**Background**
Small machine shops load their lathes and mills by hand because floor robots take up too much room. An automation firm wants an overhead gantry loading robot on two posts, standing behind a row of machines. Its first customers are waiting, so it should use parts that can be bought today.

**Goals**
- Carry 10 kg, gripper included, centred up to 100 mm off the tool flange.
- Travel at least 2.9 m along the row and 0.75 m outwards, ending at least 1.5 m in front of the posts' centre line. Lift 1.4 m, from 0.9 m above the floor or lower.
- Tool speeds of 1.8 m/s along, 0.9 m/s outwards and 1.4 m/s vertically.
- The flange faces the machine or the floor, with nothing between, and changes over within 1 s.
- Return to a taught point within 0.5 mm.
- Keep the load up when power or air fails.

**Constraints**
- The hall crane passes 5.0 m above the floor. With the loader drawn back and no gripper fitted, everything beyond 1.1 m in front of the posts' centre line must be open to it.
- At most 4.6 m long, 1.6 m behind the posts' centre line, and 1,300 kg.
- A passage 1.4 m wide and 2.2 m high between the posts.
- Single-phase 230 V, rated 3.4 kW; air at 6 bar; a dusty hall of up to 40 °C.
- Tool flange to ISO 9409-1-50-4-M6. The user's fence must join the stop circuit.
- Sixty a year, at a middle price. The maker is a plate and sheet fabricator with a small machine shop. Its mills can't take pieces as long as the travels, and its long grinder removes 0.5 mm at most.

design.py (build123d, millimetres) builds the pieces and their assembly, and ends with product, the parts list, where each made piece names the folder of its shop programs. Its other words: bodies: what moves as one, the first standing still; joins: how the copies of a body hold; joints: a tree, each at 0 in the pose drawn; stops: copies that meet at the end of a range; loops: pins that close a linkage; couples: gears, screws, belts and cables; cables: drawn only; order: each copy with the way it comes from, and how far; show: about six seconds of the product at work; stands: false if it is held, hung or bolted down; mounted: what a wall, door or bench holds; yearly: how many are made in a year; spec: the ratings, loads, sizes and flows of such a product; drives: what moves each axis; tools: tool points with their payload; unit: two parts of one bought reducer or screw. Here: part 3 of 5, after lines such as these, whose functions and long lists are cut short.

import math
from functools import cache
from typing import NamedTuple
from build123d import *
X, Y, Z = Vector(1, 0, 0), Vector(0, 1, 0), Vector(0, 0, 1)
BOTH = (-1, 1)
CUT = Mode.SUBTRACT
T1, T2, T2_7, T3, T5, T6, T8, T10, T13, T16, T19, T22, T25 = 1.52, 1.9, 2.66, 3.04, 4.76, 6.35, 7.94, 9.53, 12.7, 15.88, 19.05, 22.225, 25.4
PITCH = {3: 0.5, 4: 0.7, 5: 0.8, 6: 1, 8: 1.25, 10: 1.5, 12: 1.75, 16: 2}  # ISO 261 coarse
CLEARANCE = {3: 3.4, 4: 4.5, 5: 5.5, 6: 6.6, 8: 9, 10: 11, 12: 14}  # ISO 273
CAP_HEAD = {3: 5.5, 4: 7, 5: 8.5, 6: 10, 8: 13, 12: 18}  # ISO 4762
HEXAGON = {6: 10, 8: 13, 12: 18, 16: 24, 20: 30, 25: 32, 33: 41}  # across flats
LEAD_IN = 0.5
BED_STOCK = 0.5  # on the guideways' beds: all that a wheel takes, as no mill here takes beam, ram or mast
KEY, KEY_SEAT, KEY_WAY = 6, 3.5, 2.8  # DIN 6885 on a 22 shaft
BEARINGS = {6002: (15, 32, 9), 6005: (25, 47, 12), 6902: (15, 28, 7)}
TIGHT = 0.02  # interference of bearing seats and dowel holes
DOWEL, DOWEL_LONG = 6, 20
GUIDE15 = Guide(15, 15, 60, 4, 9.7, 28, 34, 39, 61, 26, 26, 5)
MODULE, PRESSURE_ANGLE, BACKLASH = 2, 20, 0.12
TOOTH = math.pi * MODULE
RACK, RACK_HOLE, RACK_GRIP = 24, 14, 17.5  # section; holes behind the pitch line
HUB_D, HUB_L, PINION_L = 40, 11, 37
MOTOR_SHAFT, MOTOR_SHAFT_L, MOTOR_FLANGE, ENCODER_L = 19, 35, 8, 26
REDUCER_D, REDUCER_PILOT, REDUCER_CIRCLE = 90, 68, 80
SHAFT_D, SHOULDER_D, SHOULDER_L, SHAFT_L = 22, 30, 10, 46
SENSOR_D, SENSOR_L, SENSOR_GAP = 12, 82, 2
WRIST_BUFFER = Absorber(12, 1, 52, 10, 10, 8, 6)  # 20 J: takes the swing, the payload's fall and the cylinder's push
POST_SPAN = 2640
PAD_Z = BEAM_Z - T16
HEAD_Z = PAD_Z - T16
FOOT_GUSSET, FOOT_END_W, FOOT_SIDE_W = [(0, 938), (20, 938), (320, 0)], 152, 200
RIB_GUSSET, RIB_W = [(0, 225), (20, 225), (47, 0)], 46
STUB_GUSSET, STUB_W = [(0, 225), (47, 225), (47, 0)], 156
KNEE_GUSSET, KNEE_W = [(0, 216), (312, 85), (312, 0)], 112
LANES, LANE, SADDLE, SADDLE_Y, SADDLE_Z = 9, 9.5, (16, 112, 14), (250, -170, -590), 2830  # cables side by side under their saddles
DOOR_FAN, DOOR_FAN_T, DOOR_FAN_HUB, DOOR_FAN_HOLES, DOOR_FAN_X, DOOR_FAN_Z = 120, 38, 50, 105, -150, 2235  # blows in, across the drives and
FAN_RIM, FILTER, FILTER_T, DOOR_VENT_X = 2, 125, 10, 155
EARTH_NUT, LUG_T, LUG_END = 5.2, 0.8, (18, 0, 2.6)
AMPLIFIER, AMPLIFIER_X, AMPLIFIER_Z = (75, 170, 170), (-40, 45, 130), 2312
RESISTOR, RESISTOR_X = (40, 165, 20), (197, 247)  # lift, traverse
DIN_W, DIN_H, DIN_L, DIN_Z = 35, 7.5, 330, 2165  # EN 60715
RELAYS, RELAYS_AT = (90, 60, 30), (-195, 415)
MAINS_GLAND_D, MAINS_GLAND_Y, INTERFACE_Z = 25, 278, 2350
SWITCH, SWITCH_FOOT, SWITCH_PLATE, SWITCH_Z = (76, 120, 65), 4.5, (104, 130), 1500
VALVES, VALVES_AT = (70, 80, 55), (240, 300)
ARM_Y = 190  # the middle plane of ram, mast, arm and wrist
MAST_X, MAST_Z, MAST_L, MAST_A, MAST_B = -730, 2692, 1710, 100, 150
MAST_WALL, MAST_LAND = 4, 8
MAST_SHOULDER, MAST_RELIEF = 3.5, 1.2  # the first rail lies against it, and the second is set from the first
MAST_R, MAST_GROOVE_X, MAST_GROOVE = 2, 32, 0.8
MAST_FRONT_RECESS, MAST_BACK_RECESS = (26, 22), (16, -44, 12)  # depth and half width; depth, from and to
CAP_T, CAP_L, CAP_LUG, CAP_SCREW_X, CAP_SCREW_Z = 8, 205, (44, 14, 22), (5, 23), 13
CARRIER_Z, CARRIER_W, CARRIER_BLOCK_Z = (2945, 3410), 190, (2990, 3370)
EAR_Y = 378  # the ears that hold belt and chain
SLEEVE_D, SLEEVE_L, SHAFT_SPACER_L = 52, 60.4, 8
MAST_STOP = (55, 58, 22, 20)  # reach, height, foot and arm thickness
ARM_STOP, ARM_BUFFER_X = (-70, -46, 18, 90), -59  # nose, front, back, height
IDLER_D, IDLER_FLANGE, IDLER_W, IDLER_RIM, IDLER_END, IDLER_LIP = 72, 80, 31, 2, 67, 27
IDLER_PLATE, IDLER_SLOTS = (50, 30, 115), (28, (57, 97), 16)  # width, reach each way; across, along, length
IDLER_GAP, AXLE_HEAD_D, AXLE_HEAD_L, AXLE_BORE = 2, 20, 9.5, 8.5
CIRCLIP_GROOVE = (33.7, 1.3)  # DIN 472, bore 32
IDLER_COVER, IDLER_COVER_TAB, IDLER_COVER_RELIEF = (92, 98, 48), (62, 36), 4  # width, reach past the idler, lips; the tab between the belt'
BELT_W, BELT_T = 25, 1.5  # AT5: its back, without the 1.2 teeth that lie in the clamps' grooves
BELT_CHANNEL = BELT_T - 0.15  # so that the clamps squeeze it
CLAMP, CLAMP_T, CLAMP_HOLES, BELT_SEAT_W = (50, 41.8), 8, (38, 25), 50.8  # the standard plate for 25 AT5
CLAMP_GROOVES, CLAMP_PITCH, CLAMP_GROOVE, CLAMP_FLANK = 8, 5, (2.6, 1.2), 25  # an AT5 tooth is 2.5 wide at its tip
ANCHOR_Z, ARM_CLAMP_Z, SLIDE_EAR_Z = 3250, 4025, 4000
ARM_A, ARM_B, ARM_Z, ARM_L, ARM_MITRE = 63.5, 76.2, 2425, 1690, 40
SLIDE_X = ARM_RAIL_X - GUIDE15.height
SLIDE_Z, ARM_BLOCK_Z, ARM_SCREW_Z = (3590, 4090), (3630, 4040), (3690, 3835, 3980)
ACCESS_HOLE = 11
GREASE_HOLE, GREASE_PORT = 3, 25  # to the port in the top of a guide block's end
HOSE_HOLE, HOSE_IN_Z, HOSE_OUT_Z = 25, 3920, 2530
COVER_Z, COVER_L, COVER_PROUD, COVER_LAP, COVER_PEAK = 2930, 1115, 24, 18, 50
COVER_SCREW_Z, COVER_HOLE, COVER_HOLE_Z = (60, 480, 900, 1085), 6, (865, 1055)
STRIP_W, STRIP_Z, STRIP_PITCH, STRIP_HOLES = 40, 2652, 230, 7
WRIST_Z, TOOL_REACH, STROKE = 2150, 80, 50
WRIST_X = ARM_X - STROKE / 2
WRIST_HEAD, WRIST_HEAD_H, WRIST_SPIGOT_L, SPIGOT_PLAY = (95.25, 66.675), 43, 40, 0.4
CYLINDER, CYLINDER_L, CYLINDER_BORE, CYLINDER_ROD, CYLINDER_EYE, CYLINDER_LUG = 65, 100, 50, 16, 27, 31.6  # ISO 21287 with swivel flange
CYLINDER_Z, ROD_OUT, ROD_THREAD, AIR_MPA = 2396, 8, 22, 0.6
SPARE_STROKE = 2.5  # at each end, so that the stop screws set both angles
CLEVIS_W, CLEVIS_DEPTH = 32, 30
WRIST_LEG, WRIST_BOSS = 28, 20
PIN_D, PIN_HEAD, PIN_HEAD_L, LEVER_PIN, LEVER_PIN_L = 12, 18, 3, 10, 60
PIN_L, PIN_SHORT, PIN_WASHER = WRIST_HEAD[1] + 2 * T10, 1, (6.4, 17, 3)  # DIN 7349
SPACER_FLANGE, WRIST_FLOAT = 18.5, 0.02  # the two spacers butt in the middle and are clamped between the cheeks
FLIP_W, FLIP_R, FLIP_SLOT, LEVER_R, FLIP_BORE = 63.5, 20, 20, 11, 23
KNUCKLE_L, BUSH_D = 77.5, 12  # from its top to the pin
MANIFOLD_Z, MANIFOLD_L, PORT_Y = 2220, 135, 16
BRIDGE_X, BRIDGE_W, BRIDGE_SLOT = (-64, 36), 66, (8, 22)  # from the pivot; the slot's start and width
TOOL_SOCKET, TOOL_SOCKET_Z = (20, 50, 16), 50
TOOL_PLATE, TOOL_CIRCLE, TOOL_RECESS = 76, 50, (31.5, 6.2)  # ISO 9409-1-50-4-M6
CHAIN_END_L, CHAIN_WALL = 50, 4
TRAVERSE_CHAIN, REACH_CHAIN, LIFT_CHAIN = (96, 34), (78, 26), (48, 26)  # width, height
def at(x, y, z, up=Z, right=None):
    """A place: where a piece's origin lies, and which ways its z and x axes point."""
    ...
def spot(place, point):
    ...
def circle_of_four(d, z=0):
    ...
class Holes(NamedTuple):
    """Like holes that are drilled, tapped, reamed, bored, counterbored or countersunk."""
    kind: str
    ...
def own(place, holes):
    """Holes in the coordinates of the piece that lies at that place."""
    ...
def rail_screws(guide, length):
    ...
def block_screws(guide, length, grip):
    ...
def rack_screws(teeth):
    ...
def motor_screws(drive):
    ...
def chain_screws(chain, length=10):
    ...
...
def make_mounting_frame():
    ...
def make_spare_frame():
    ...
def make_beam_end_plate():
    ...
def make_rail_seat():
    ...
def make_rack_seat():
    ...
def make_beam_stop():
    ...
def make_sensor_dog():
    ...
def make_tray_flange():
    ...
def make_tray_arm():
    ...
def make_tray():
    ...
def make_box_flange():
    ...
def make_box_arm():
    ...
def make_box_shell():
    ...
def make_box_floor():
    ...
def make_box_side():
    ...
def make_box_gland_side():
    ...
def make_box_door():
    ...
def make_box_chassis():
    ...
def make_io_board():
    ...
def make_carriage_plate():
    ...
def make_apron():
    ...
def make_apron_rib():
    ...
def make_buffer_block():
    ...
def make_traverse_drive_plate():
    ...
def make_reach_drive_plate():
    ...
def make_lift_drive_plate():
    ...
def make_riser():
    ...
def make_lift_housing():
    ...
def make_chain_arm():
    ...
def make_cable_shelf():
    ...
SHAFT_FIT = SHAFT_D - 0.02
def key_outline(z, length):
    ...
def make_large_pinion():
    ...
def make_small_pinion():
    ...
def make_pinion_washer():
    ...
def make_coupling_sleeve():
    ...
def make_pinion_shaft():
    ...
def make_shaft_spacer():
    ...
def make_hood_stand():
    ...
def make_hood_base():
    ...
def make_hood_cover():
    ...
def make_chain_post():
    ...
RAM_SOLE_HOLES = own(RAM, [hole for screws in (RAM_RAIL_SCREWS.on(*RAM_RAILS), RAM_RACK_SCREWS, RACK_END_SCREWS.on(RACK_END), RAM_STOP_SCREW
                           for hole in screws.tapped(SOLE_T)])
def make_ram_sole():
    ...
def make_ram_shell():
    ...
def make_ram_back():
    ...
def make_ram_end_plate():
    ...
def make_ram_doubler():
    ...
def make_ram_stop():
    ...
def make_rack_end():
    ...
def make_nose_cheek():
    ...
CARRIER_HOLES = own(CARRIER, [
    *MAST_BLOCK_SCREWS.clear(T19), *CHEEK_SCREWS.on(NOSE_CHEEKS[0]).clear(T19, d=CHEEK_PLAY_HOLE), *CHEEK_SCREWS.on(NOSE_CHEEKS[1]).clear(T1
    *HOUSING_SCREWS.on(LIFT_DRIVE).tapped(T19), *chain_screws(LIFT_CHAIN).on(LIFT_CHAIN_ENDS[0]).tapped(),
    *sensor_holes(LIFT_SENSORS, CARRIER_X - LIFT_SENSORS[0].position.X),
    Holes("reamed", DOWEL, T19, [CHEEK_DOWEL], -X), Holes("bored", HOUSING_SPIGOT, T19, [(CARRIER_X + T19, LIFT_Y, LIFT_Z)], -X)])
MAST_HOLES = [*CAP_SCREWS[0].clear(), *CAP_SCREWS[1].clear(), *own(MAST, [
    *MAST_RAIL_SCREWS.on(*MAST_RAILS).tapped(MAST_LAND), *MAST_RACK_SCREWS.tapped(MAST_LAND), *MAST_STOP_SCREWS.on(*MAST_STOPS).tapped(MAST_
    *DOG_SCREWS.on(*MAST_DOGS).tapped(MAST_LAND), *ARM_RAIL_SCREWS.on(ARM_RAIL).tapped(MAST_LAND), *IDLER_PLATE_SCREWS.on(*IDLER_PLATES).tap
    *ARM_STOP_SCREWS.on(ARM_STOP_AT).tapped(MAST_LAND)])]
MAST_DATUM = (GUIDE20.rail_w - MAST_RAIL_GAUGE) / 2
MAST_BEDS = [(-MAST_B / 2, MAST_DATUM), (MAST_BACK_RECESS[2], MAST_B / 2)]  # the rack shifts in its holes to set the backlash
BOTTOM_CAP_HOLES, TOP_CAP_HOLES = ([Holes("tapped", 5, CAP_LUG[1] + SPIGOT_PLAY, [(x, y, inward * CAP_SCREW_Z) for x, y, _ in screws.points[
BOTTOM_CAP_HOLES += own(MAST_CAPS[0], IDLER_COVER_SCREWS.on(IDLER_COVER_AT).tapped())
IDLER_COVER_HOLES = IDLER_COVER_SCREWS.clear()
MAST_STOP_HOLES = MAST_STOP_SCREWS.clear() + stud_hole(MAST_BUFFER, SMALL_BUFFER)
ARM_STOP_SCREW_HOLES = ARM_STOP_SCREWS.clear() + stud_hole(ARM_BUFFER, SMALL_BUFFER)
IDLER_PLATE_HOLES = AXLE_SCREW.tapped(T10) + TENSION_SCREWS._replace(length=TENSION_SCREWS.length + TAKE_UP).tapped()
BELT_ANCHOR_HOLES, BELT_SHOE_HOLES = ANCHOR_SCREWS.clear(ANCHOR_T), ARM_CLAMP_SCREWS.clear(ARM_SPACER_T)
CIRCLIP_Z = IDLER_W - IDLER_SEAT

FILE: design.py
IDLER = barrel(IDLER_FLANGE, 0, IDLER_W), [(IDLER_LIP, 0), (IDLER_LIP, IDLER_SEAT), (BEARINGS[6002][1] - TIGHT, IDLER_SEAT), *bore(BEARINGS[6002][1] - TIGHT, 0, IDLER_W)[2:]]
IDLER_AXLE = ([*barrel(BEARINGS[6002][0], 0.3, AXLE_L)[:2], (BEARINGS[6002][0], AXLE_L), (AXLE_HEAD_D, AXLE_L), *barrel(AXLE_HEAD_D, 0, AXLE_L + AXLE_HEAD_L)[2:]],
              [(AXLE_BORE, 0.3), (AXLE_BORE, AXLE_L + AXLE_HEAD_L)])
IDLER_SPACER = barrel(AXLE_HEAD_D, 0, IDLER_GAP + IDLER_SEAT, 0.3), bore(BEARINGS[6002][0] + 0.1, 0, IDLER_GAP + IDLER_SEAT, 0.3)


def mast_section():
    a, b, (front, gap), (back, y0, y1) = MAST_A / 2, MAST_B / 2, MAST_FRONT_RECESS, MAST_BACK_RECESS
    wall, land, web = MAST_WALL, MAST_LAND, (MAST_WALL + MAST_LAND) / 2
    grooves = [(s * MAST_GROOVE_X + dx * MAST_GROOVE, -b + dy * MAST_GROOVE) for s in BOTH for dx, dy in ((-2, 0), (0, 1), (2, 0))]
    raw = a + BED_STOCK
    shoulder = [(raw, -b, MAST_R), (raw, MAST_DATUM - BED_STOCK), (a + MAST_SHOULDER, MAST_DATUM - BED_STOCK)]
    skin = [(a + MAST_SHOULDER, y0), (a - back, y0), (a - back, y1), (raw, y1), (raw, b), (-a, b), (-a, gap), (front - a, gap), (front - a, -gap), (-a, -gap), (-a, -b)]
    void = [(a - land, wall - b), (a - land, y0 - web), (a - back - land, y0 - web), (a - back - land, y1 + web), (a - land, y1 + web), (a - land, b - land),
            (wall - a, b - land), (wall - a, gap + wall), (front + land - a, gap + wall), (front + land - a, -gap - wall), (wall - a, -gap - wall), (wall - a, wall - b)]
    with BuildSketch() as sketch:
        add(outline(grooves + shoulder + [(*p, MAST_R) for p in skin]))
        add(outline([(*p, MAST_R) for p in void]), mode=CUT)
        with Locations((a, MAST_DATUM)):
            Circle(MAST_RELIEF, mode=CUT)
    return sketch.sketch


def make_mast():
    with BuildPart() as part:
        extrude(mast_section(), MAST_L)
        for bed in MAST_BEDS:
            block(MAST_A / 2, MAST_A / 2 + MAST_SHOULDER, *bed, 0, MAST_L, CUT)
        drill(MAST_HOLES)
    return part.part


def cap_holes(end):
    return (BOTTOM_CAP_HOLES, TOP_CAP_HOLES)[end] + own(MAST_CAPS[end], TENSION_SCREWS.on(IDLER_PLATES[end]).clear(CAP_T, TENSION_SCREWS.grip - CAP_T))


def mast_cap(end):
    inward, (long, thick, high) = (1, -1)[end], CAP_LUG
    with BuildPart() as part:
        extrude(oblong(-MAST_A / 2, MAST_A / 2, -MAST_B / 2, CAP_L - MAST_B / 2, MAST_R), -inward * CAP_T)
        for s, wall in zip(BOTH, (MAST_WALL, MAST_LAND)):
            extrude(Pos(sum(CAP_SCREW_X) / 2, s * (MAST_B / 2 - wall - SPIGOT_PLAY / 2 - thick / 2)) * centred(long, thick, 2), inward * high)
        chamfer(part.edges().group_by(Axis.Z)[end - 1], LEAD_IN)
        drill(cap_holes(end))
    return part.part


def make_mast_bottom_cap():
    return mast_cap(0)


def make_mast_top_cap():
    return mast_cap(1)


def make_mast_stop():
    reach, high, foot, arm = MAST_STOP
    with BuildPart() as part:
        extrude(outline([(0, 0), (reach, 0, 3), (reach, arm, 3), (foot, arm, 6), (foot, high, 2), (0, high)]), T19)
        drill(MAST_STOP_HOLES)
    return part.part


def make_arm_stop():
    nose, front, back, high = ARM_STOP
    with BuildPart() as part:
        extrude(outline([(nose, 0, 2), (back, 0, 3), (back, high, 3), (front, high, 6), (nose, high / 3, 6)]), T13)
        drill(ARM_STOP_SCREW_HOLES)
    return part.part


def make_idler_plate():
    wide, outboard, inboard = IDLER_PLATE
    with BuildPart() as part:
        with BuildSketch():
            add(oblong(-wide / 2, wide / 2, -inboard, outboard, 3))
            with Locations(*IDLER_PLATE_SCREWS.points):
                SlotOverall(IDLER_SLOTS[2], 7, rotation=90, mode=CUT)
        extrude(amount=T10)
        drill(IDLER_PLATE_HOLES)
    return part.part


def make_idler():
    with BuildPart() as part:
        spun(*IDLER)
        with BuildSketch(Plane.XY.offset(IDLER_RIM)):  # the belt's track
            Circle(IDLER_FLANGE / 2)
            Circle(IDLER_D / 2, mode=CUT)
        extrude(amount=IDLER_W - 2 * IDLER_RIM, mode=CUT)
        boss(CIRCLIP_GROOVE[0], CIRCLIP_Z, CIRCLIP_Z + CIRCLIP_GROOVE[1], CUT)
    return part.part


def make_idler_axle():
    with BuildPart() as part:
        spun(*IDLER_AXLE)
    return part.part


def make_idler_spacer():
    with BuildPart() as part:
        spun(*IDLER_SPACER)
    return part.part


def make_idler_cover():
    (wide, inboard, lip), (tab_w, tab_h), relief = IDLER_COVER, IDLER_COVER_TAB, IDLER_COVER_RELIEF
    half, end = wide / 2, IDLER_END + CAP_T
    with BuildPart() as part:
        extrude(Plane.XZ.offset(-end) * folded([(half, -lip), (half, T1), (-half, T1), (-half, -lip)], T1), end + inboard - relief)
        extrude(Plane.YZ * folded([(0, T1), (-inboard, T1), (-inboard, -tab_h)], T1), tab_w / 2, both=True)
        for s in BOTH:  # the lips end short of the cap
            block(s * (half - relief), s * (half + 1), IDLER_END - 2, end + 1, -lip - 1, T1 + 1, CUT)
        drill(IDLER_COVER_HOLES)
    return part.part


def belt_seat(thick, holes):
    with BuildPart() as part:
        extrude(centred(BELT_SEAT_W, CLAMP[1]), thick)
        extrude(centred(BELT_W + 0.4, CLAMP[1]), BELT_CHANNEL, mode=CUT)
        drill(holes)
    return part.part


def make_belt_anchor():
    return belt_seat(ANCHOR_T, BELT_ANCHOR_HOLES)


def make_belt_shoe():
    return belt_seat(ARM_SPACER_T, BELT_SHOE_HOLES)


# ================================================================ Arm
SLIDE_PLATE_HOLES = own(SLIDE, [*ARM_BLOCK_SCREWS.clear(T10), *ARM_SCREWS.tapped(T10), *ARM_CLAMP_SCREWS.on(BELT_CLAMPS[1]).tapped(T10), *chain_screws(LIFT_CHAIN).on(LIFT_CHAIN_ENDS[1]).tapped(T10),
                                Holes("drilled", 5, ARM_B / 2 + 1.6, [NIPPLE.position], -Y, False), Holes("tapped", 6, 8, [NIPPLE.position], -Y, False),
                                Holes("drilled", GREASE_HOLE, T10 / 2, [(SLIDE_X, ARM_Y, NIPPLE.position.Z)], -X, False)])

ARM_TUBE_HOLES = [*[h for side in SPIGOT_SCREWS for h in side.clear()], *own(ARM, [
    Holes("drilled", CLEARANCE[ARM_SCREWS.d], T5, ARM_SCREWS.points, -X), Holes("drilled", ACCESS_HOLE, T5, ARM_SCREWS.back(ARM_A), X),
    *COVER_SCREWS[0].on(COVER).tapped(T5), *COVER_SCREWS[1].on(COVER).tapped(T5), *STRIP_SCREWS.on(STRIP).tapped(T5),
    Holes("drilled", HOSE_HOLE, T5, [spot(STRIP, (0, (k + 0.5) * STRIP_PITCH, 0)) for k in range(0, STRIP_HOLES - 1, 2)], Y),  # to thread the hoses
    Holes("drilled", HOSE_HOLE, T5, [hole.position for hole in HOSE_HOLES], -Y)])]


def make_slide_plate():
    half, high, ear = ARM_B / 2, SLIDE_Z[1] - SLIDE_Z[0], SLIDE_Z[1] - SLIDE_EAR_Z
    with BuildPart() as part:
        extrude(outline([(-half, 0, 5), (half, 0, 5), (half, high - ear, 30), (EAR_Y - ARM_Y, high - ear, 5), (EAR_Y - ARM_Y, high, 5), (-half, high, 5)]), T10)
        drill(SLIDE_PLATE_HOLES)
    return part.part


def make_carrier():
    half, high, ear = CARRIER_W / 2, CARRIER_Z[1] - CARRIER_Z[0], ANCHOR_Z - CLAMP[1] / 2 - 10 - CARRIER_Z[0]
    with BuildPart() as part:
        extrude(outline([(-half, 0, 5), (half, 0, 5), (half, ear, 10), (half + 35, ear, 10), (EAR_Y - ARM_Y, high - 70, 10), (EAR_Y - ARM_Y, high, 5), (-half, high, 5)]), T19)
        drill(CARRIER_HOLES)
    return part.part


def make_arm_tube():
    with BuildPart() as part:
        extrude(tube_section(ARM_A, ARM_B, T5, MAST_R), ARM_L + ARM_A)
        split(bisect_by=Plane(ARM.inverse() * ARM_CAP), keep=Keep.BOTTOM)
        drill(ARM_TUBE_HOLES)
    return part.part


def make_arm_cap():
    with BuildPart() as part:
        extrude(centred((ARM_A - T3) / math.cos(math.radians(ARM_MITRE)), ARM_B - T3, MAST_R), T3)
    return part.part


def make_hose_cover():
    top = COVER_L + COVER_PEAK
    with BuildPart() as part:
        extrude(folded([(COVER_LAP, -ARM_B / 2), (-COVER_PROUD, -ARM_B / 2), (-COVER_PROUD, ARM_B / 2), (COVER_LAP, ARM_B / 2)], T1), top)
        extrude(Plane.XZ * outline([(-2 * COVER_PROUD, COVER_L), (4 - COVER_PROUD, COVER_L), (COVER_LAP - 4, top), (-2 * COVER_PROUD, top)]), ARM_B, both=True, mode=CUT)  # runs on from the arm's mitre
        drill([*COVER_SCREWS[0].clear(), *COVER_SCREWS[1].clear(), Holes("drilled", COVER_HOLE, T1, [(-COVER_PROUD, 0, z) for z in COVER_HOLE_Z], -X)])
    return part.part


def make_arm_strip():
    with BuildPart() as part:
        extrude(oblong(-STRIP_W / 2, STRIP_W / 2, ARM_Z + WRIST_SPIGOT_L - STRIP_Z, SLIDE_Z[1] - STRIP_Z, 2), T1)
        drill(STRIP_SCREWS.clear())
    return part.part


# ================================================================ Wrist
WRIST_HEAD_HOLES = [*[h for side in SPIGOT_SCREWS for h in side.tapped()], *own(ARM, WRIST_HEAD_SCREWS[0].tapped() + WRIST_HEAD_SCREWS[1].tapped()),
                    Holes("reamed", PIN_D, WRIST_HEAD[1], [(0, -WRIST_HEAD[1] / 2, CYLINDER_Z - ARM_Z)], Y)]
WRIST_CHEEK_HOLES = [*own(WRIST_CHEEKS[0], WRIST_HEAD_SCREWS[0].clear() + MANIFOLD_SCREWS[0].clear()), Holes("reamed", PIN_D, T10, [(0, 0, T10), (STROKE / 2, CYLINDER_Z - WRIST_Z, T10)], -Z)]
MANIFOLD_HOLES = [*own(MANIFOLD, MANIFOLD_SCREWS[0].tapped() + MANIFOLD_SCREWS[1].tapped() + BRIDGE_SCREWS.tapped() + TOOL_SOCKET_SCREWS.on(TOOL_SOCKET_AT).tapped()),
                  Holes("drilled", 4, 32, [p.position for p in INLETS], -Z, False), Holes("tapped", 5, 6, [p.position for p in INLETS], -Z, False),
                  Holes("drilled", 3, 12.5, [p.position for p in OUTLETS], X, False), Holes("tapped", 5, 6, [p.position for p in OUTLETS], X, False)]
BRIDGE_HOLES = own(BRIDGE, [*BRIDGE_SCREWS.clear(), Holes("tapped", WRIST_STOP.d, T16, [p.position for p in STOP_NUTS], -Z),
                            Holes("tapped", WRIST_BUFFER.d, T16, [p.position for p in ABSORBER_NUTS], -Z, fine=WRIST_BUFFER.pitch)])
FLIP_BLOCK_HOLES = [Holes("drilled", FLIP_BORE, FLIP_W, [(0, -FLIP_W / 2, 0)], Y), *[Holes("bored", BEARINGS[6902][1] - TIGHT, BEARINGS[6902][2], [(0, s * FLIP_W / 2, 0)], -Y * s, False) for s in BOTH],
                    Holes("reamed", LEVER_PIN - 1.5 * TIGHT, FLIP_W, [(STROKE / 2, -FLIP_W / 2, -STROKE / 2)], Y),
                    *own(WRIST, [*TOOL_SCREWS.on(TOOL).tapped(), Holes("reamed", DOWEL - TIGHT, 15, [spot(TOOL, p) for p in TOOL_DOWELS], X, False)])]
TOOL_PLATE_HOLES = [*TOOL_SCREWS.clear(T13), Holes("tapped", 6, T13, circle_of_four(TOOL_CIRCLE, T13), -Z), Holes("bored", *TOOL_RECESS, [(0, 0, T13)], -Z, False),
                    Holes("reamed", DOWEL, T13, [(0, TOOL_CIRCLE / 2, T13), (*TOOL_DOWELS[0][:2], T13)], -Z)]
TOOL_FLOOR = T13 - TOOL_RECESS[1]
KNUCKLE_HOLES = [Holes("tapped", 12, 20, [(0, 0, KNUCKLE_L)], -Z, False, 1.25), Holes("reamed", BUSH_D, T19, [(0, -T19 / 2, 0)], Y)]
PIN_FIT = PIN_D - 0.03
WRIST_PIN = [*barrel(PIN_HEAD, -PIN_HEAD_L, 0)[:2], (PIN_HEAD, 0), (PIN_FIT, 0), *barrel(PIN_FIT, 0, PIN_L - PIN_SHORT, 1)[2:]]
WRIST_PIN_HOLES = PIN_SCREW.tapped()
SPACER_FIT, SPACER_END = BEARINGS[6902][0] + TIGHT / 2, (WRIST_HEAD[1] - FLIP_W) / 2
WRIST_SPACER = ([*barrel(SPACER_FIT, -FLIP_W / 2, 0, 0.3)[:2], (SPACER_FIT, WRIST_FLOAT / 2), (SPACER_FLANGE, WRIST_FLOAT / 2), (SPACER_FLANGE, SPACER_END)],
                bore(PIN_D, -FLIP_W / 2, SPACER_END, 0.3))


def make_wrist_head():
    long, wide = WRIST_HEAD
    with BuildPart() as part:
        extrude(oblong(ARM_A / 2 - long, ARM_A / 2, -wide / 2, wide / 2), -WRIST_HEAD_H)
        extrude(centred(ARM_A - 2 * T5 - SPIGOT_PLAY, ARM_B - 2 * T5 - SPIGOT_PLAY, 3), WRIST_SPIGOT_L)
        chamfer(part.edges().group_by(Axis.Z)[-1], 2 * LEAD_IN)
        extrude(Plane.XY.offset(-WRIST_HEAD_H) * oblong(-24, ARM_A, -CLEVIS_W / 2, CLEVIS_W / 2, 8), CLEVIS_DEPTH, mode=CUT)  # for the cylinder's eye
        drill(WRIST_HEAD_HOLES)
    return part.part


def make_wrist_cheek():
    back, top = WRIST_BACK - WRIST_X, ARM_Z - WRIST_Z
    front, leg = back + WRIST_HEAD[0], back + WRIST_LEG
    with BuildPart() as part:
        extrude(outline([(back, top, 3), (front, top, 3), (front, top - WRIST_HEAD_H, 6), (leg, top - WRIST_HEAD_H, 10), (leg, 45, 20),
                         (WRIST_BOSS, 12, 18), (WRIST_BOSS, -WRIST_BOSS, 18), (back, -WRIST_BOSS, 18)]), T10)
        drill(WRIST_CHEEK_HOLES)
    return part.part


def make_wrist_manifold():
    with BuildPart() as part:
        extrude(centred(T25, WRIST_HEAD[1]), MANIFOLD_L)
        drill(MANIFOLD_HOLES)
    return part.part


def make_stop_bridge():
    start, wide = BRIDGE_SLOT
    with BuildPart() as part:
        with BuildSketch():
            add(oblong(*BRIDGE_X, -BRIDGE_W / 2, BRIDGE_W / 2, 4))
            add(oblong(start, 2 * BRIDGE_X[1], -wide / 2, wide / 2, 3), mode=CUT)  # for the knuckle
        extrude(amount=T16)
        drill(BRIDGE_HOLES)
    return part.part


def make_flip_block():
    tip, toe, heel = T13 - TOOL_REACH, STROKE / 2 + LEVER_R, STROKE / 2 - LEVER_R
    with BuildPart() as part:
        extrude(Plane.XZ * outline([(tip, FLIP_R), (13, FLIP_R, 14), (toe, -15, 10), (toe, -toe, 10), (heel, -toe, 10), (heel - toe + FLIP_R, -FLIP_R, 12), (tip, -FLIP_R)]), FLIP_W / 2, both=True)
        block(-PIN_D, toe, -FLIP_SLOT / 2, FLIP_SLOT / 2, -toe, FLIP_R, CUT)  # fork for the knuckle
        drill(FLIP_BLOCK_HOLES)
    return part.part


def make_tool_plate():
    with BuildPart() as part:
        extrude(centred(TOOL_PLATE, TOOL_PLATE, 6), T13)
        drill(TOOL_PLATE_HOLES)
        dowel_slot(TOOL_DOWELS[1], TOOL_FLOOR)
    return part.part


def make_knuckle():
    with BuildPart() as part:
        extrude(Plane.XY.offset(-BUSH_D) * centred(T25, T19), KNUCKLE_L + BUSH_D)
        drill(KNUCKLE_HOLES)
    return part.part


def make_wrist_pin():
    with BuildPart() as part:
        spun(WRIST_PIN)
        drill(WRIST_PIN_HOLES)
    return part.part


def make_wrist_spacer():
    with BuildPart() as part:
        spun(*WRIST_SPACER)
    return part.part


# ================================================================ Bought parts, to their catalogue sizes
@cache
def make_screw(standard, d, length):
    with BuildPart() as part:
        if standard == "ISO10642":
            spun([(d, -length), (d, -0.62 * d), (2.24 * d, 0)])
        elif standard == "ISO7380":
            head = {4: 7.6, 5: 9.5, 6: 10.5}[d]
            spun([(d, -length), (d, 0), (head, 0), (0.9 * head, 0.22 * d), (0.4 * head, 0.55 * d)])
        elif standard == "ISO4017":
            boss(d, -length, 0)
            hexagon(HEXAGON[d], 0, {8: 5.3, 16: 10}[d])
        else:
            spun([(d, -length), (d, 0), (CAP_HEAD[d], 0), (CAP_HEAD[d], d)])
            hexagon(0.8 * d, 0.45 * d, d, CUT)
    return part.part


def make_nut(d, high):
    with BuildPart() as part:
        hexagon(HEXAGON[d], 0, high)
        boss(d, 0, high, CUT)
    return part.part


def make_ring(inner, outer, high):
    with BuildPart() as part:
        spun([(outer, 0), (outer, high)], [(inner, 0), (inner, high)])
    return part.part


def make_bearing_ring(number, outer):  # without balls and seals
    d, big, wide = BEARINGS[number]
    land = d + 0.32 * (big - d)
    return make_ring(land + 0.6, big, wide) if outer else make_ring(d, land, wide)


def make_dowel(d, length):
    with BuildPart() as part:
        spun(barrel(d, 0, length, 0.6))
    return part.part


def make_key(length):
    with BuildPart() as part:
        extrude(key_outline(0, length), KEY)
    return part.part


def make_circlip():
    with BuildPart() as part:
        add(make_ring(IDLER_LIP, CIRCLIP_GROOVE[0], 1.2))
        block(0, CIRCLIP_GROOVE[0], -4, 4, 0, 1.2, CUT)
    return part.part


def make_clinch_nut():
    with BuildPart() as part:
        spun([(CLINCH_HOLE, -0.9), (CLINCH_HOLE, 0), (7.9, 0), (7.9, 2)], [(4, -0.9), (4, 2)])
    return part.part


def make_anchor():  # without the 170 that lie in the concrete
    with BuildPart() as part:
        spun(barrel(20, -T19, 32, 1))
        boss(37, 0, 3)
        hexagon(HEXAGON[20], 3, 21)
    return part.part


def rail_section(guide, play=0):
    w, h = guide.rail_w / 2 + play, guide.rail_h
    side = [(w, 0), (w, 0.3 * h), (w - 0.13 * h, 0.43 * h), (w - 0.13 * h, 0.6 * h), (w, 0.73 * h), (w, 0.9 * h + play), (w - 0.1 * h, h + play)]
    return Plane.YZ * outline(side + [(-y, z) for y, z in side[::-1]])


def make_rail(guide, length):
    with BuildPart() as part:
        extrude(rail_section(guide), length / 2, both=True)
        drill(rail_screws(guide, length).clear(guide.rail_h))
    return part.part


def block_threads(guide):
    return block_screws(guide, 0, 0).tapped(guide.thread_l)


def make_guide_block(guide):
    half, low = guide.block_w / 2, 0.15 * guide.height
    with BuildPart() as part:
        extrude(Plane.YZ * oblong(-half, half, low, guide.height, 1), guide.steel_l / 2, both=True)
        extrude(Plane.YZ * oblong(1 - half, half - 1, low + 0.5, guide.height - 1.5, 3), guide.block_l / 2, both=True)  # ball returns and wipers
        extrude(rail_section(guide, 0.03), guide.block_l, both=True, mode=CUT)
        boss(5, 0, 6, places=[at(guide.block_l / 2, 0, guide.height - 6, X)])  # grease nipple
        if guide is GUIDE15:
            boss(6, guide.height - 2, guide.height, places=[Pos(GREASE_PORT, 0)])  # top grease port with its O-ring
        drill(block_threads(guide))
    return part.part


def make_rack(teeth):
    slope = math.tan(math.radians(PRESSURE_ANGLE))
    root, tip = TOOTH / 4 - 1.25 * MODULE * slope, TOOTH / 4 + MODULE * slope
    tooth = [(root, -1.25 * MODULE), (tip, MODULE), (TOOTH - tip, MODULE), (TOOTH - root, -1.25 * MODULE)]
    with BuildPart() as part:
        extrude(outline([(0, MODULE - RACK), (0, -1.25 * MODULE), *[(k * TOOTH + x, y) for k in range(teeth) for x, y in tooth],
                         (teeth * TOOTH, -1.25 * MODULE), (teeth * TOOTH, MODULE - RACK)]), RACK)
        drill(rack_screws(teeth).clear(RACK))
    return part.part


def make_buffer(d, length, stud):
    with BuildPart() as part:
        spun([(stud, -1.5 * stud), (stud, 0), (d, 0), (d, 0.8 * length), (0.8 * d, length)])
    return part.part


def make_absorber(size, out):
    """From the front of its body, with the rod that far out."""
    with BuildPart() as part:
        spun([*barrel(size.d, -size.body_l, 0), (0.3 * size.d, 0), (0.3 * size.d, out + 1), *barrel(size.head_d, out + 1, out + size.head_l)])
    return part.part


def make_nipple():
    with BuildPart() as part:
        boss(6, -5, 0)
        hexagon(7, 0, 3)
        boss(2, -5, 3, CUT)
    return part.part


def make_sensor():
    with BuildPart() as part:
        spun([(SENSOR_D - 2, 0), (SENSOR_D, 1), (SENSOR_D, SENSOR_L - 6), (SENSOR_D - 2, SENSOR_L - 6), (SENSOR_D - 4, SENSOR_L)])
    return part.part


def reducer_threads(drive):
    return REDUCER_SCREWS.tapped(13) + motor_screws(drive).tapped(15)


def make_reducer_case(drive):
    back, body = -drive.reducer_l, drive.adapter_l - drive.reducer_l
    seams = [p for z in (0.75 * body, 0.35 * body) for p in ((REDUCER_D, z - 1), (REDUCER_D - 2, z), (REDUCER_D, z + 1))]
    with BuildPart() as part:
        spun([(REDUCER_D - 4, body), (REDUCER_D, body + 2), *seams, (REDUCER_D, 0), (REDUCER_PILOT - 0.03, 0), *barrel(REDUCER_PILOT - 0.03, 0, 8)[2:]])
        extrude(Plane.XY.offset(back) * centred(drive.frame + 8, drive.frame + 8, 12), drive.adapter_l)
        for d, z0, z1 in ((drive.pilot, back, back + 4), (26, back, back + 8), (44, back + 8, -30), (60, -30, 4), (SHOULDER_D + 0.1, 4, 8)):
            boss(d, z0, z1, CUT)
        drill(reducer_threads(drive))
        boss(11, 0, drive.frame, CUT, HUB_SCREW.seats(Pos(0, 0, back)))  # way to the clamp screw
    return part.part


HUB_THREAD = HUB_SCREW.tapped(20)
OUTPUT_THREAD = [Holes("tapped", 8, 19, [(0, 0, SHAFT_L)], -Z)]


def make_reducer_output():
    with BuildPart() as part:
        spun([(59.9, -29.9), (59.9, 3.9), (SHOULDER_D, 3.9), (SHOULDER_D, SHOULDER_L), (SHAFT_FIT, SHOULDER_L), *barrel(SHAFT_FIT, 0, SHAFT_L)[2:]])
        extrude(key_outline(SHOULDER_L + KEY_Z, LONG_KEY), KEY, mode=CUT)
        drill(OUTPUT_THREAD)
    return part.part


def make_reducer_input(drive):
    with BuildPart() as part:
        boss(43.9, 8.1, drive.reducer_l - 30.1)
        boss(MOTOR_SHAFT, 8, MOTOR_SHAFT_L + 2, CUT)
        block(0, 22, -HUB_SLIT / 2, HUB_SLIT / 2, 8, MOTOR_SHAFT_L + 2, CUT)
        drill(HUB_SCREW.clear(22) + HUB_THREAD)
    return part.part


def motor_section(drive):
    """Square, with the corners cut back for the flange screws."""
    half, corner = drive.frame / 2, drive.circle / math.sqrt(2) - (CAP_HEAD[drive.screw] / 2 + 2) * math.sqrt(2) - drive.frame / 2
    side = [(half, -corner, 4), (half, corner, 4), (corner, half, 4), (-corner, half, 4)]
    return outline(side + [(-x, -y, r) for x, y, r in side])


def plugs(drive):
    """The tops of the power plug, the encoder plug and the brake plug."""
    return [(drive.frame / 2 + 16, 0, z) for z in (-drive.motor_l / 2, -drive.motor_l - drive.brake_l - ENCODER_L / 2, -drive.motor_l - drive.brake_l / 2)]


def make_motor_stator(drive):
    x, _, z = plugs(drive)[0]
    with BuildPart() as part:
        extrude(centred(drive.frame, drive.frame, 6), -MOTOR_FLANGE)
        extrude(motor_section(drive), -drive.motor_l)
        boss(drive.pilot - 0.03, 0, 3)
        block(0, x, -14, 14, z - 10, z + 10)
        boss(drive.frame / 2 + 1, 14 - drive.motor_l, -16, CUT)
        boss(MOTOR_SHAFT + 0.1, -drive.motor_l, 3, CUT)
        drill(motor_screws(drive).on(Pos(0, 0, drive.reducer_l)).clear())
    return part.part


def make_motor_rotor(drive):
    with BuildPart() as part:
        spun(barrel(MOTOR_SHAFT, -drive.motor_l - drive.brake_l - 12, MOTOR_SHAFT_L))
        boss(drive.frame / 2, 14.1 - drive.motor_l, -16.1)
        if drive.brake_l:
            boss(56, -drive.motor_l - 10, -drive.motor_l - 4)  # brake disc
    return part.part


def make_motor_brake(drive):
    x, _, z = plugs(drive)[2]
    with BuildPart() as part:
        extrude(Plane.XY.offset(-drive.motor_l) * motor_section(drive), -drive.brake_l)
        block(0, x, -11, 11, z - 7, z + 7)
        boss(58, -drive.motor_l - 10.2, -drive.motor_l - 3.8, CUT)
        boss(MOTOR_SHAFT + 2, -drive.motor_l - drive.brake_l, -drive.motor_l, CUT)
    return part.part


def make_motor_encoder(drive):
    front, (x, _, z) = -drive.motor_l - drive.brake_l, plugs(drive)[1]
    with BuildPart() as part:
        boss(drive.frame - 10, front - ENCODER_L, front)
        fillet(part.edges().group_by(Axis.Z)[0], 6)
        block(0, x, -11, 11, z - 7, z + 7)
        boss(MOTOR_SHAFT + 2, front - 14, front, CUT)
    return part.part


def make_belt():
    with BuildPart() as part:
        with BuildSketch():
            SlotCenterToCenter(IDLER_SPAN, IDLER_D + 2 * BELT_T, rotation=90)
            SlotCenterToCenter(IDLER_SPAN, IDLER_D, rotation=90, mode=CUT)
        extrude(amount=BELT_W / 2, both=True)
    return part.part


def make_belt_clamp():
    tip, deep = CLAMP_GROOVE[0] / 2, CLAMP_GROOVE[1]
    root = tip + deep * math.tan(math.radians(CLAMP_FLANK))
    with BuildPart() as part:
        extrude(centred(*CLAMP), -CLAMP_T)
        with BuildSketch(Plane.YZ), GridLocations(CLAMP_PITCH, 0, CLAMP_GROOVES, 1):
            Polygon((-root, 0), (-tip, -deep), (tip, -deep), (root, 0), align=None)
        extrude(amount=CLAMP[0] / 2, both=True, mode=CUT)
        drill(ANCHOR_SCREWS.clear(CLAMP_T, ANCHOR_T))
    return part.part


CYLINDER_PORTS = [at(CYLINDER / 2, 0, -CYLINDER_EYE - z, X) for z in (10, CYLINDER_L - 10)]
PORT_D, PORT_PITCH = 9.728, 0.907  # G1/8
CYLINDER_THREADS = [Holes("tapped", PORT_D, 7, [p.position for p in CYLINDER_PORTS], -X, fine=PORT_PITCH)]
REED, REED_Y = (5, 24), 18
REEDS = [CYLINDER_AT * Pos(CYLINDER / 2 - REED[0] / 2, s * REED_Y, -CYLINDER_EYE - CYLINDER_L / 2 + s * STROKE / 2) for s in BOTH]


def make_cylinder_barrel():
    top, bottom = -CYLINDER_EYE, -CYLINDER_EYE - CYLINDER_L
    with BuildPart() as part:
        extrude(Plane.XY.offset(bottom) * centred(CYLINDER, CYLINDER, 7), CYLINDER_L)
        extrude(Plane.XY.offset(top) * centred(CYLINDER - 2, CYLINDER - 2, 7), 8)
        extrude(Plane.XZ * outline([(-13, top), (13, top), (13, 13, 12), (-13, 13, 12)]), CYLINDER_LUG / 2, both=True)
        boss(PIN_D + 0.03, -CYLINDER, CYLINDER, CUT, [at(0, 0, 0, Y)])
        boss(CYLINDER_BORE, bottom + 15, top - 14, CUT)
        boss(CYLINDER_ROD + 0.1, bottom, bottom + 15, CUT)
        for s in BOTH:  # switch slots
            block(CYLINDER / 2 - REED[0], CYLINDER / 2, s * REED_Y - REED[0] / 2, s * REED_Y + REED[0] / 2, bottom, top, CUT)
        drill(CYLINDER_THREADS)
    return part.part


def make_cylinder_rod():
    piston = ROD_OUT + STROKE + 2 * SPARE_STROKE + 15
    with BuildPart() as part:
        spun([(11, -ROD_THREAD), (12, 0.5 - ROD_THREAD), (12, 0), (CYLINDER_ROD, 0), (CYLINDER_ROD, piston), (CYLINDER_BORE - 0.1, piston), (CYLINDER_BORE - 0.1, piston + 16)])
    return part.part


def make_reed_switch():
    with BuildPart() as part:
        Box(REED[0], REED[0], REED[1])
    return part.part


ELBOW_MOUTH = (17, 0, 11)


def make_elbow(d=5, thread=4, flats=8):
    with BuildPart() as part:
        boss(d, -thread, 0)
        hexagon(flats, 0, 4)
        boss(flats + 1, 4, flats + 9)
        boss(10, -3, ELBOW_MOUTH[0], places=[at(0, 0, ELBOW_MOUTH[2], X)])
    return part.part


def make_chain_end(chain):
    wide, high = chain
    with BuildPart() as part:
        extrude(Plane.XZ * outline([(-CHAIN_END_L / 2, 0), (CHAIN_END_L / 2, 0), (CHAIN_END_L / 2, high, 10), (-CHAIN_END_L / 2, high, 3)]), wide / 2, both=True)
        block(-CHAIN_END_L, CHAIN_END_L, CHAIN_WALL - wide / 2, wide / 2 - CHAIN_WALL, CHAIN_WALL, high, CUT)
        drill(chain_screws(chain).clear())
    return part.part


def make_edge_grommet(long, wide, wall):
    with BuildPart() as part:
        extrude(centred(long, wide, 10), -wall)
        for z in (0, -wall - 1.5):
            extrude(Plane.XY.offset(z) * centred(long + 3, wide + 3, 11.5), 1.5)
        extrude(centred(long - 3, wide - 3, 8.5), 10, both=True, mode=CUT)
    return part.part


def make_grommet(hole, inner, wall):
    rim = hole + min(3, hole / 5)
    with BuildPart() as part:
        spun([(rim, -wall - 1.5), (rim, -wall), (hole, -wall), (hole, 0), (rim, 0), (rim, 1.5)], [(inner, -wall - 1.5), (inner, 1.5)])
    return part.part


def make_lug(d):
    with BuildPart() as part:
        boss(2 * d, 0, LUG_T)
        block(0, LUG_END[0], -2, 2, 0, LUG_T)
        boss(5, -8, 0, places=[at(*LUG_END, X)])
        boss(d + 0.4, 0, LUG_T, CUT)
    return part.part


def make_saddle():
    with BuildPart() as part:
        extrude(centred(*SADDLE[:2], 4), SADDLE[2])
        block(-SADDLE[0], SADDLE[0], -LANES * LANE / 2, LANES * LANE / 2, 0, LANE, CUT)
        drill(SADDLE_SCREWS.clear())
    return part.part


def make_plug(d):
    with BuildPart() as part:
        spun([(0.5 * d, 0), (0.8 * d, 0.4 * d), (d, 0.5 * d), (d, 1.6 * d), (0.8 * d, 1.6 * d), (0.8 * d, 2.3 * d)])
        boss(0.65 * d, 1.7 * d, 2.3 * d, CUT)
    return part.part


def make_valve_block():
    long, wide, high = VALVES
    with BuildPart() as part:
        extrude(centred(long, wide, 2), 22)
        for k in (-1, 0, 1):
            extrude(Pos(0, k * 22, 22) * centred(long - 6, 18, 2), high - 22)
        drill(VALVE_SCREWS.tapped(11))
    return part.part


def make_lubricator():
    with BuildPart() as part:
        extrude(centred(50, 86, 6), 6)
        extrude(centred(50, 54, 6), 40)
        spun(barrel(48, 38, 120, 3))
        drill(LUBRICATOR_SCREWS.clear())
    return part.part


def make_regulator():
    with BuildPart() as part:
        extrude(centred(40, 40, 4), 40)
        boss(34, 20, 100, places=[at(0, 0, 21, -Y)])  # bowl
        boss(30, 20, 62, places=[at(0, 0, 21, Y)])  # knob
        boss(34, 40, 52)  # gauge
        drill(REGULATOR_SCREWS.tapped(11))
    return part.part


def make_dump_valve():
    with BuildPart() as part:
        extrude(centred(40, 40, 4), 40)
        block(-11, 11, 20, 55, 8, 34)  # coil
        boss(16, 20, 45, places=[at(0, 0, 21, -Y)])  # silencer
        boss(24, 40, 50)  # knob for a padlock
        drill(REGULATOR_SCREWS.tapped(11))
    return part.part


def make_main_switch():
    wide, high, deep = SWITCH
    with BuildPart() as part:
        extrude(centred(wide + 24, high, 4), SWITCH_FOOT)
        extrude(centred(wide, high, 6), deep)
        boss(50, deep, deep + 6)
        extrude(centred(12, 56, 4), deep + 20)  # handle
        boss(28, high / 2, high / 2 + 25, places=[at(0, 0, deep / 2, Y * s) for s in BOTH])  # glands
        drill(SWITCH_SCREWS.clear())
    return part.part


def make_relay_block():
    long, wide, high = RELAYS
    with BuildPart() as part:
        extrude(centred(long + 24, wide, 3), RELAY_SCREWS.grip)
        extrude(centred(long, wide, 2), high)
        drill(RELAY_SCREWS.clear())
    return part.part


def make_interface_socket():
    with BuildPart() as part:
        boss(MAINS_GLAND_D, -14, 18)
        hexagon(30, 0, 3.5)
        boss(MAINS_GLAND_D - 5, 8, 18, CUT)
    return part.part


def make_tool_socket():
    wide, high, deep = TOOL_SOCKET
    with BuildPart() as part:
        extrude(centred(wide, high, 3), TOOL_SOCKET_SCREWS.grip)
        extrude(centred(wide, high - 22, 3), deep)
        boss(12, 6, deep, CUT)
        drill(TOOL_SOCKET_SCREWS.clear())
    return part.part


def make_amplifier():
    wide, high, deep = AMPLIFIER
    with BuildPart() as part:
        extrude(centred(wide, high, 3), 3)
        extrude(centred(wide, high - 30, 3), deep - 12)
        for k in range(3):  # cooling slots
            block(wide / 2 - 6 - 6 * k, wide / 2 - 3 - 6 * k, -high / 2, high / 2, 10, deep - 50, CUT)
        for x, y in ((-14, 35), (-14, -35), (14, 35), (14, -35)):  # mains, motor, command and encoder plugs
            block(x - 7, x + 7, y - 22, y + 22, deep - 12, deep)
        drill(GEAR_SCREWS.clear())
    return part.part


def make_resistor():
    wide, high, deep = RESISTOR
    with BuildPart() as part:
        extrude(centred(wide, high, 2), 3)
        extrude(centred(wide, high - 26), deep)
        drill(GEAR_SCREWS.clear())
    return part.part


def make_din_rail():
    side = [(13.5, 0), (13.5, DIN_H - 1), (DIN_W / 2, DIN_H - 1), (DIN_W / 2, DIN_H), (12.5, DIN_H), (12.5, 1)]
    with BuildPart() as part:
        extrude(Plane.YZ * outline(side + [(-y, z) for y, z in side[::-1]]), DIN_L / 2, both=True)
        drill(DIN_SCREWS.clear())
    return part.part


def make_din_unit(wide, high, deep):
    side = [(high / 2, 3), (high / 2, 0.7 * deep), (22, 0.7 * deep), (22, deep, 2)]
    with BuildPart() as part:
        extrude(Plane.YZ * outline(side + [(-y, *rest) for y, *rest in side[::-1]]), wide / 2, both=True)
        block(-wide, wide, -DIN_W / 2 + 1, DIN_W / 2 - 1, 0, DIN_H, CUT)
        block(-wide, wide, -DIN_W / 2, DIN_W / 2, DIN_H - 1, DIN_H, CUT)
    return part.part


def make_fan(size, thick, hub, pattern):  # without its blades
    throat = size - 2 * FAN_RIM
    with BuildPart() as part:
        extrude(centred(size, size, 4), thick)
        boss(throat, 0, thick, CUT)
        boss(hub, 2, thick)
        with Locations((0, 0, thick - 2)), PolarLocations(0, 2, angular_range=180):
            Box(throat + FAN_RIM, 3, 4)
        drill(pattern.tapped(thick))
    return part.part


def make_inlet_filter():  # without its mat
    with BuildPart() as part:
        extrude(centred(FILTER, FILTER, 5), FILTER_T)
        boss(DOOR_FAN - 2 * FAN_RIM, 0, FILTER_T - 2, CUT)
        with BuildSketch():  # finger guard
            with GridLocations(DOOR_FAN / 2, 7, 2, 15):
                Rectangle(DOOR_FAN / 2 - FAN_RIM, 5)
            Circle(DOOR_FAN / 2 - FAN_RIM, mode=Mode.INTERSECT)
        extrude(amount=FILTER_T, mode=CUT)
        drill(own(FILTER_AT, FILTER_SCREWS.on(DOOR_FAN_AT).clear(FILTER_T, T1)))
    return part.part


def make_gland(d):
    with BuildPart() as part:
        spun([(d, -8), (d, 5.5), (d + 5, 5.5), (d + 5, d + 4), (d - 1, d + 9)])
        hexagon(d + 3, 0, 3.5)
        boss(round(0.6 * d), -8, d + 9, CUT)
    return part.part


def make_pendant():
    with BuildPart() as part:
        extrude(centred(160, 250, 22), 50)
        fillet(part.edges().group_by(Axis.Z)[-1], 8)
        extrude(Pos(0, -15, 50) * centred(110, 160, 3), -2, mode=CUT)  # screen
        boss(18, 45, 58, places=[Pos(-45, 92)])  # key switch
        block(75, 88, -60, 10, 15, 35)  # enabling switch
    return part.part


def make_stop_button():
    with BuildPart() as part:
        spun([(22, 0), (22, 14), (38, 14), (38, 22), (28, 27)])
    return part.part


# ================================================================ Parts list
S235, DC01, C45, CASE_STEEL = "mild steel S235", "steel DC01", "steel C45", "case-hardening steel 16MnCr5"
AL6061, AL6063, AL5052 = "aluminium 6061-T6", "aluminium 6063-T6", "aluminium 5052-H32"
WHITE, IVORY, PRIMER, BLACK = "#e2e2de paint", "#dfddcd paint", "#6e4c3a paint", "#232425 paint"
ANODISED, BLACKENED, BRIGHT, ZINC, PLASTIC = "aluminium", "blackened steel", "steel", "zinc steel", "black plastic"
SHAPES, PLACES, PIECES = {}, {}, {}


def made(name, shape, material, finish, places):
    SHAPES[name], PLACES[name] = shape, places
    PIECES[name] = {"folder": shape.__name__.removeprefix("make_"), "material": material, "finish": finish}


def bought(name, sold_as, shape, places, finish=None, grams=None, material=None, threads=(), **more):
    SHAPES[name], PLACES[name] = shape, places
    PIECES[name] = {key: value for key, value in dict(bought=sold_as, finish=finish, grams=grams, material=material, threads=threads, **more).items() if value}


def screws(name, pattern, *places, finish=BLACKENED):
    bought(name, f"{pattern.standard} M{pattern.d}x{pattern.length}", lambda: make_screw(pattern.standard, pattern.d, pattern.length), PLACES.get(name, []) + pattern.seats(*places), finish)


def female(holes):
    return [{"male": False, "d": h.d, "pitch": h.pitch, "from": tuple(Vector(m)), "to": tuple(Vector(m) + h.way * h.depth)} for h in holes for m in h.mouths]


def male(d, z0, z1, pitch=None):
    return [{"male": True, "d": d, "pitch": pitch or PITCH[d], "from": (0, 0, z0), "to": (0, 0, z1)}]


def nut_thread(d, high):
    return female([Holes("tapped", d, high, [(0, 0, 0)], Z, fine=1.5)])


made("Foot plate", make_foot_plate, S235, WHITE, POSTS)
made("Post tube", make_post_tube, S235, WHITE, POST_TUBES)
made("Head plate", make_head_plate, S235, WHITE, [post * Pos(0, 0, HEAD_Z) for post in POSTS])
made("Foot cheek", make_foot_cheek, S235, WHITE, [c for k in (0, 2) for c in cheek_places(FOOT_ENDS[k:k + 2], FOOT_END_W) + cheek_places(FOOT_SIDES[k:k + 2], FOOT_SIDE_W)])

made("Foot end strap", make_foot_end_strap, S235, WHITE, FOOT_ENDS)
made("Foot side strap", make_foot_side_strap, S235, WHITE, FOOT_SIDES)
made("Rib cheek", make_rib_cheek, S235, WHITE, cheek_places(RIBS, RIB_W))
made("Rib strap", make_rib_strap, S235, WHITE, RIBS)
made("Stub cheek", make_stub_cheek, S235, WHITE, cheek_places(STUBS, STUB_W))
made("Stub strap", make_stub_strap, S235, WHITE, STUBS)
made("Knee cheek", make_knee_cheek, S235, WHITE, cheek_places(KNEES, KNEE_W))
made("Knee strap", make_knee_strap, S235, WHITE, KNEES)
made("Head lug", make_head_lug, S235, WHITE, HEAD_LUGS)
made("Switch plate", make_switch_plate, S235, WHITE, [MAIN_SWITCH])
made("Front beam tube", make_front_beam_tube, S235, WHITE, [FRONT_TUBE])
made("Rear beam tube", make_rear_beam_tube, S235, WHITE, [REAR_TUBE])
made("Mounting frame", make_mounting_frame, S235, WHITE, [post * Pos(0, 0, PAD_Z) for post in POSTS])
made("Spare frame", make_spare_frame, S235, PRIMER, [Pos(0, -POST_SPAN / 2, PAD_Z)])
made("Beam end plate", make_beam_end_plate, S235, WHITE, BEAM_ENDS)
made("Rail seat", make_rail_seat, S235, PRIMER, [TOP_RAIL, SIDE_RAIL])
made("Rack seat", make_rack_seat, S235, PRIMER, [RACK_SEAT])
made("Beam stop", make_beam_stop, S235, WHITE, BEAM_STOPS)
made("Sensor dog", make_sensor_dog, S235, ZINC, BEAM_DOGS + RAM_DOGS + MAST_DOGS)
made("Tray flange", make_tray_flange, S235, WHITE, TRAY_FLANGES)
made("Tray arm", make_tray_arm, S235, WHITE, TRAY_ARMS)
made("Tray", make_tray, DC01, WHITE, [TRAY])
made("Box flange", make_box_flange, S235, WHITE, [BOX_FLANGE_AT])
made("Box arm", make_box_arm, S235, WHITE, [BOX_ARM_AT])
made("Box shell", make_box_shell, DC01, IVORY, [BOX])
made("Box floor", make_box_floor, S235, IVORY, [BOX_FLOOR_AT])
made("Box side", make_box_side, DC01, IVORY, BOX_SIDES[:1])
made("Box gland side", make_box_gland_side, DC01, IVORY, BOX_SIDES[1:])
made("Box door", make_box_door, DC01, IVORY, [DOOR])
made("Box chassis", make_box_chassis, DC01, IVORY, [CHASSIS])
made("IO board", make_io_board, "FR4", "green plastic", [BOX_BOARD, HOOD_BOARD])
made("Carriage plate", make_carriage_plate, AL6061, BLACK, [CARRIAGE])
made("Apron", make_apron, AL6061, BLACK, [APRON])
made("Apron rib", make_apron_rib, AL6061, BLACK, APRON_RIBS)
made("Buffer block", make_buffer_block, S235, BLACKENED, BUFFER_BLOCKS)
made("Traverse drive plate", make_traverse_drive_plate, AL6061, BLACK, [TRAVERSE_DRIVE])
made("Reach drive plate", make_reach_drive_plate, AL6061, BLACK, [REACH_DRIVE])
made("Lift drive plate", make_lift_drive_plate, AL6061, BLACK, [LIFT_DRIVE])
made("Riser", make_riser, AL6061, BLACK, [RISER])
made("Lift housing", make_lift_housing, AL6061, BLACK, [LIFT_DRIVE])
made("Chain arm", make_chain_arm, S235, BLACK, [CHAIN_ARM])
made("Cable shelf", make_cable_shelf, AL6061, BLACK, [SHELF])
made("Large pinion", make_large_pinion, CASE_STEEL, BLACKENED, PINIONS[:1])
made("Small pinion", make_small_pinion, CASE_STEEL, BLACKENED, PINIONS[1:])
made("Pinion washer", make_pinion_washer, C45, BLACKENED, [p * Pos(0, 0, PINION_L) for p in PINIONS])
made("Coupling sleeve", make_coupling_sleeve, C45, BLACKENED, [COUPLING])
made("Pinion shaft", make_pinion_shaft, C45, BLACKENED, PINIONS[2:])
made("Shaft spacer", make_shaft_spacer, C45, BLACKENED, [PINIONS[2] * Pos(0, 0, -SHAFT_SPACER_L)])
made("Hood stand", make_hood_stand, S235, IVORY, [STAND])
made("Hood base", make_hood_base, DC01, IVORY, [HOOD])
made("Hood cover", make_hood_cover, DC01, IVORY, [HOOD])
made("Chain post", make_chain_post, AL6061, ANODISED, [CHAIN_POST])
made("Ram sole", make_ram_sole, S235, IVORY, [RAM])
made("Ram shell", make_ram_shell, S235, IVORY, [RAM_SHELL])
made("Ram back", make_ram_back, S235, IVORY, [RAM_SHELL])
made("Ram end plate", make_ram_end_plate, S235, IVORY, RAM_ENDS)
made("Ram doubler", make_ram_doubler, S235, IVORY, DOUBLERS)
made("Ram stop", make_ram_stop, S235, BLACKENED, RAM_STOPS)
made("Rack end", make_rack_end, S235, BLACKENED, [RACK_END])
made("Nose cheek", make_nose_cheek, AL6061, BLACK, NOSE_CHEEKS)
made("Carrier", make_carrier, AL6061, BLACK, [CARRIER])
made("Mast", make_mast, AL6063, IVORY, [MAST])
made("Mast bottom cap", make_mast_bottom_cap, AL6061, BLACK, MAST_CAPS[:1])
made("Mast top cap", make_mast_top_cap, AL6061, IVORY, MAST_CAPS[1:])
made("Mast stop", make_mast_stop, S235, BLACKENED, MAST_STOPS)
made("Arm stop", make_arm_stop, S235, BLACKENED, [ARM_STOP_AT])
made("Idler plate", make_idler_plate, S235, ZINC, IDLER_PLATES)
made("Idler", make_idler, AL6061, ANODISED, IDLERS)
made("Idler axle", make_idler_axle, C45, BLACKENED, [p * Pos(0, 0, T10) for p in IDLER_PLATES])
made("Idler spacer", make_idler_spacer, C45, BLACKENED, PLACES["Idler axle"])
made("Idler cover", make_idler_cover, AL5052, IVORY, [IDLER_COVER_AT])
made("Belt anchor", make_belt_anchor, AL6061, ANODISED, BELT_CLAMPS[:1])
made("Belt shoe", make_belt_shoe, AL6061, ANODISED, BELT_CLAMPS[1:])
made("Slide plate", make_slide_plate, AL6061, BLACK, [SLIDE])
made("Arm tube", make_arm_tube, AL6063, IVORY, [ARM])
made("Arm cap", make_arm_cap, AL6061, IVORY, [ARM_CAP])
made("Hose cover", make_hose_cover, AL5052, IVORY, [COVER])
made("Arm strip", make_arm_strip, AL5052, IVORY, [STRIP])
made("Wrist head", make_wrist_head, AL6061, ANODISED, [ARM])
made("Wrist cheek", make_wrist_cheek, AL6061, ANODISED, WRIST_CHEEKS)
made("Wrist manifold", make_wrist_manifold, AL6061, ANODISED, [MANIFOLD])
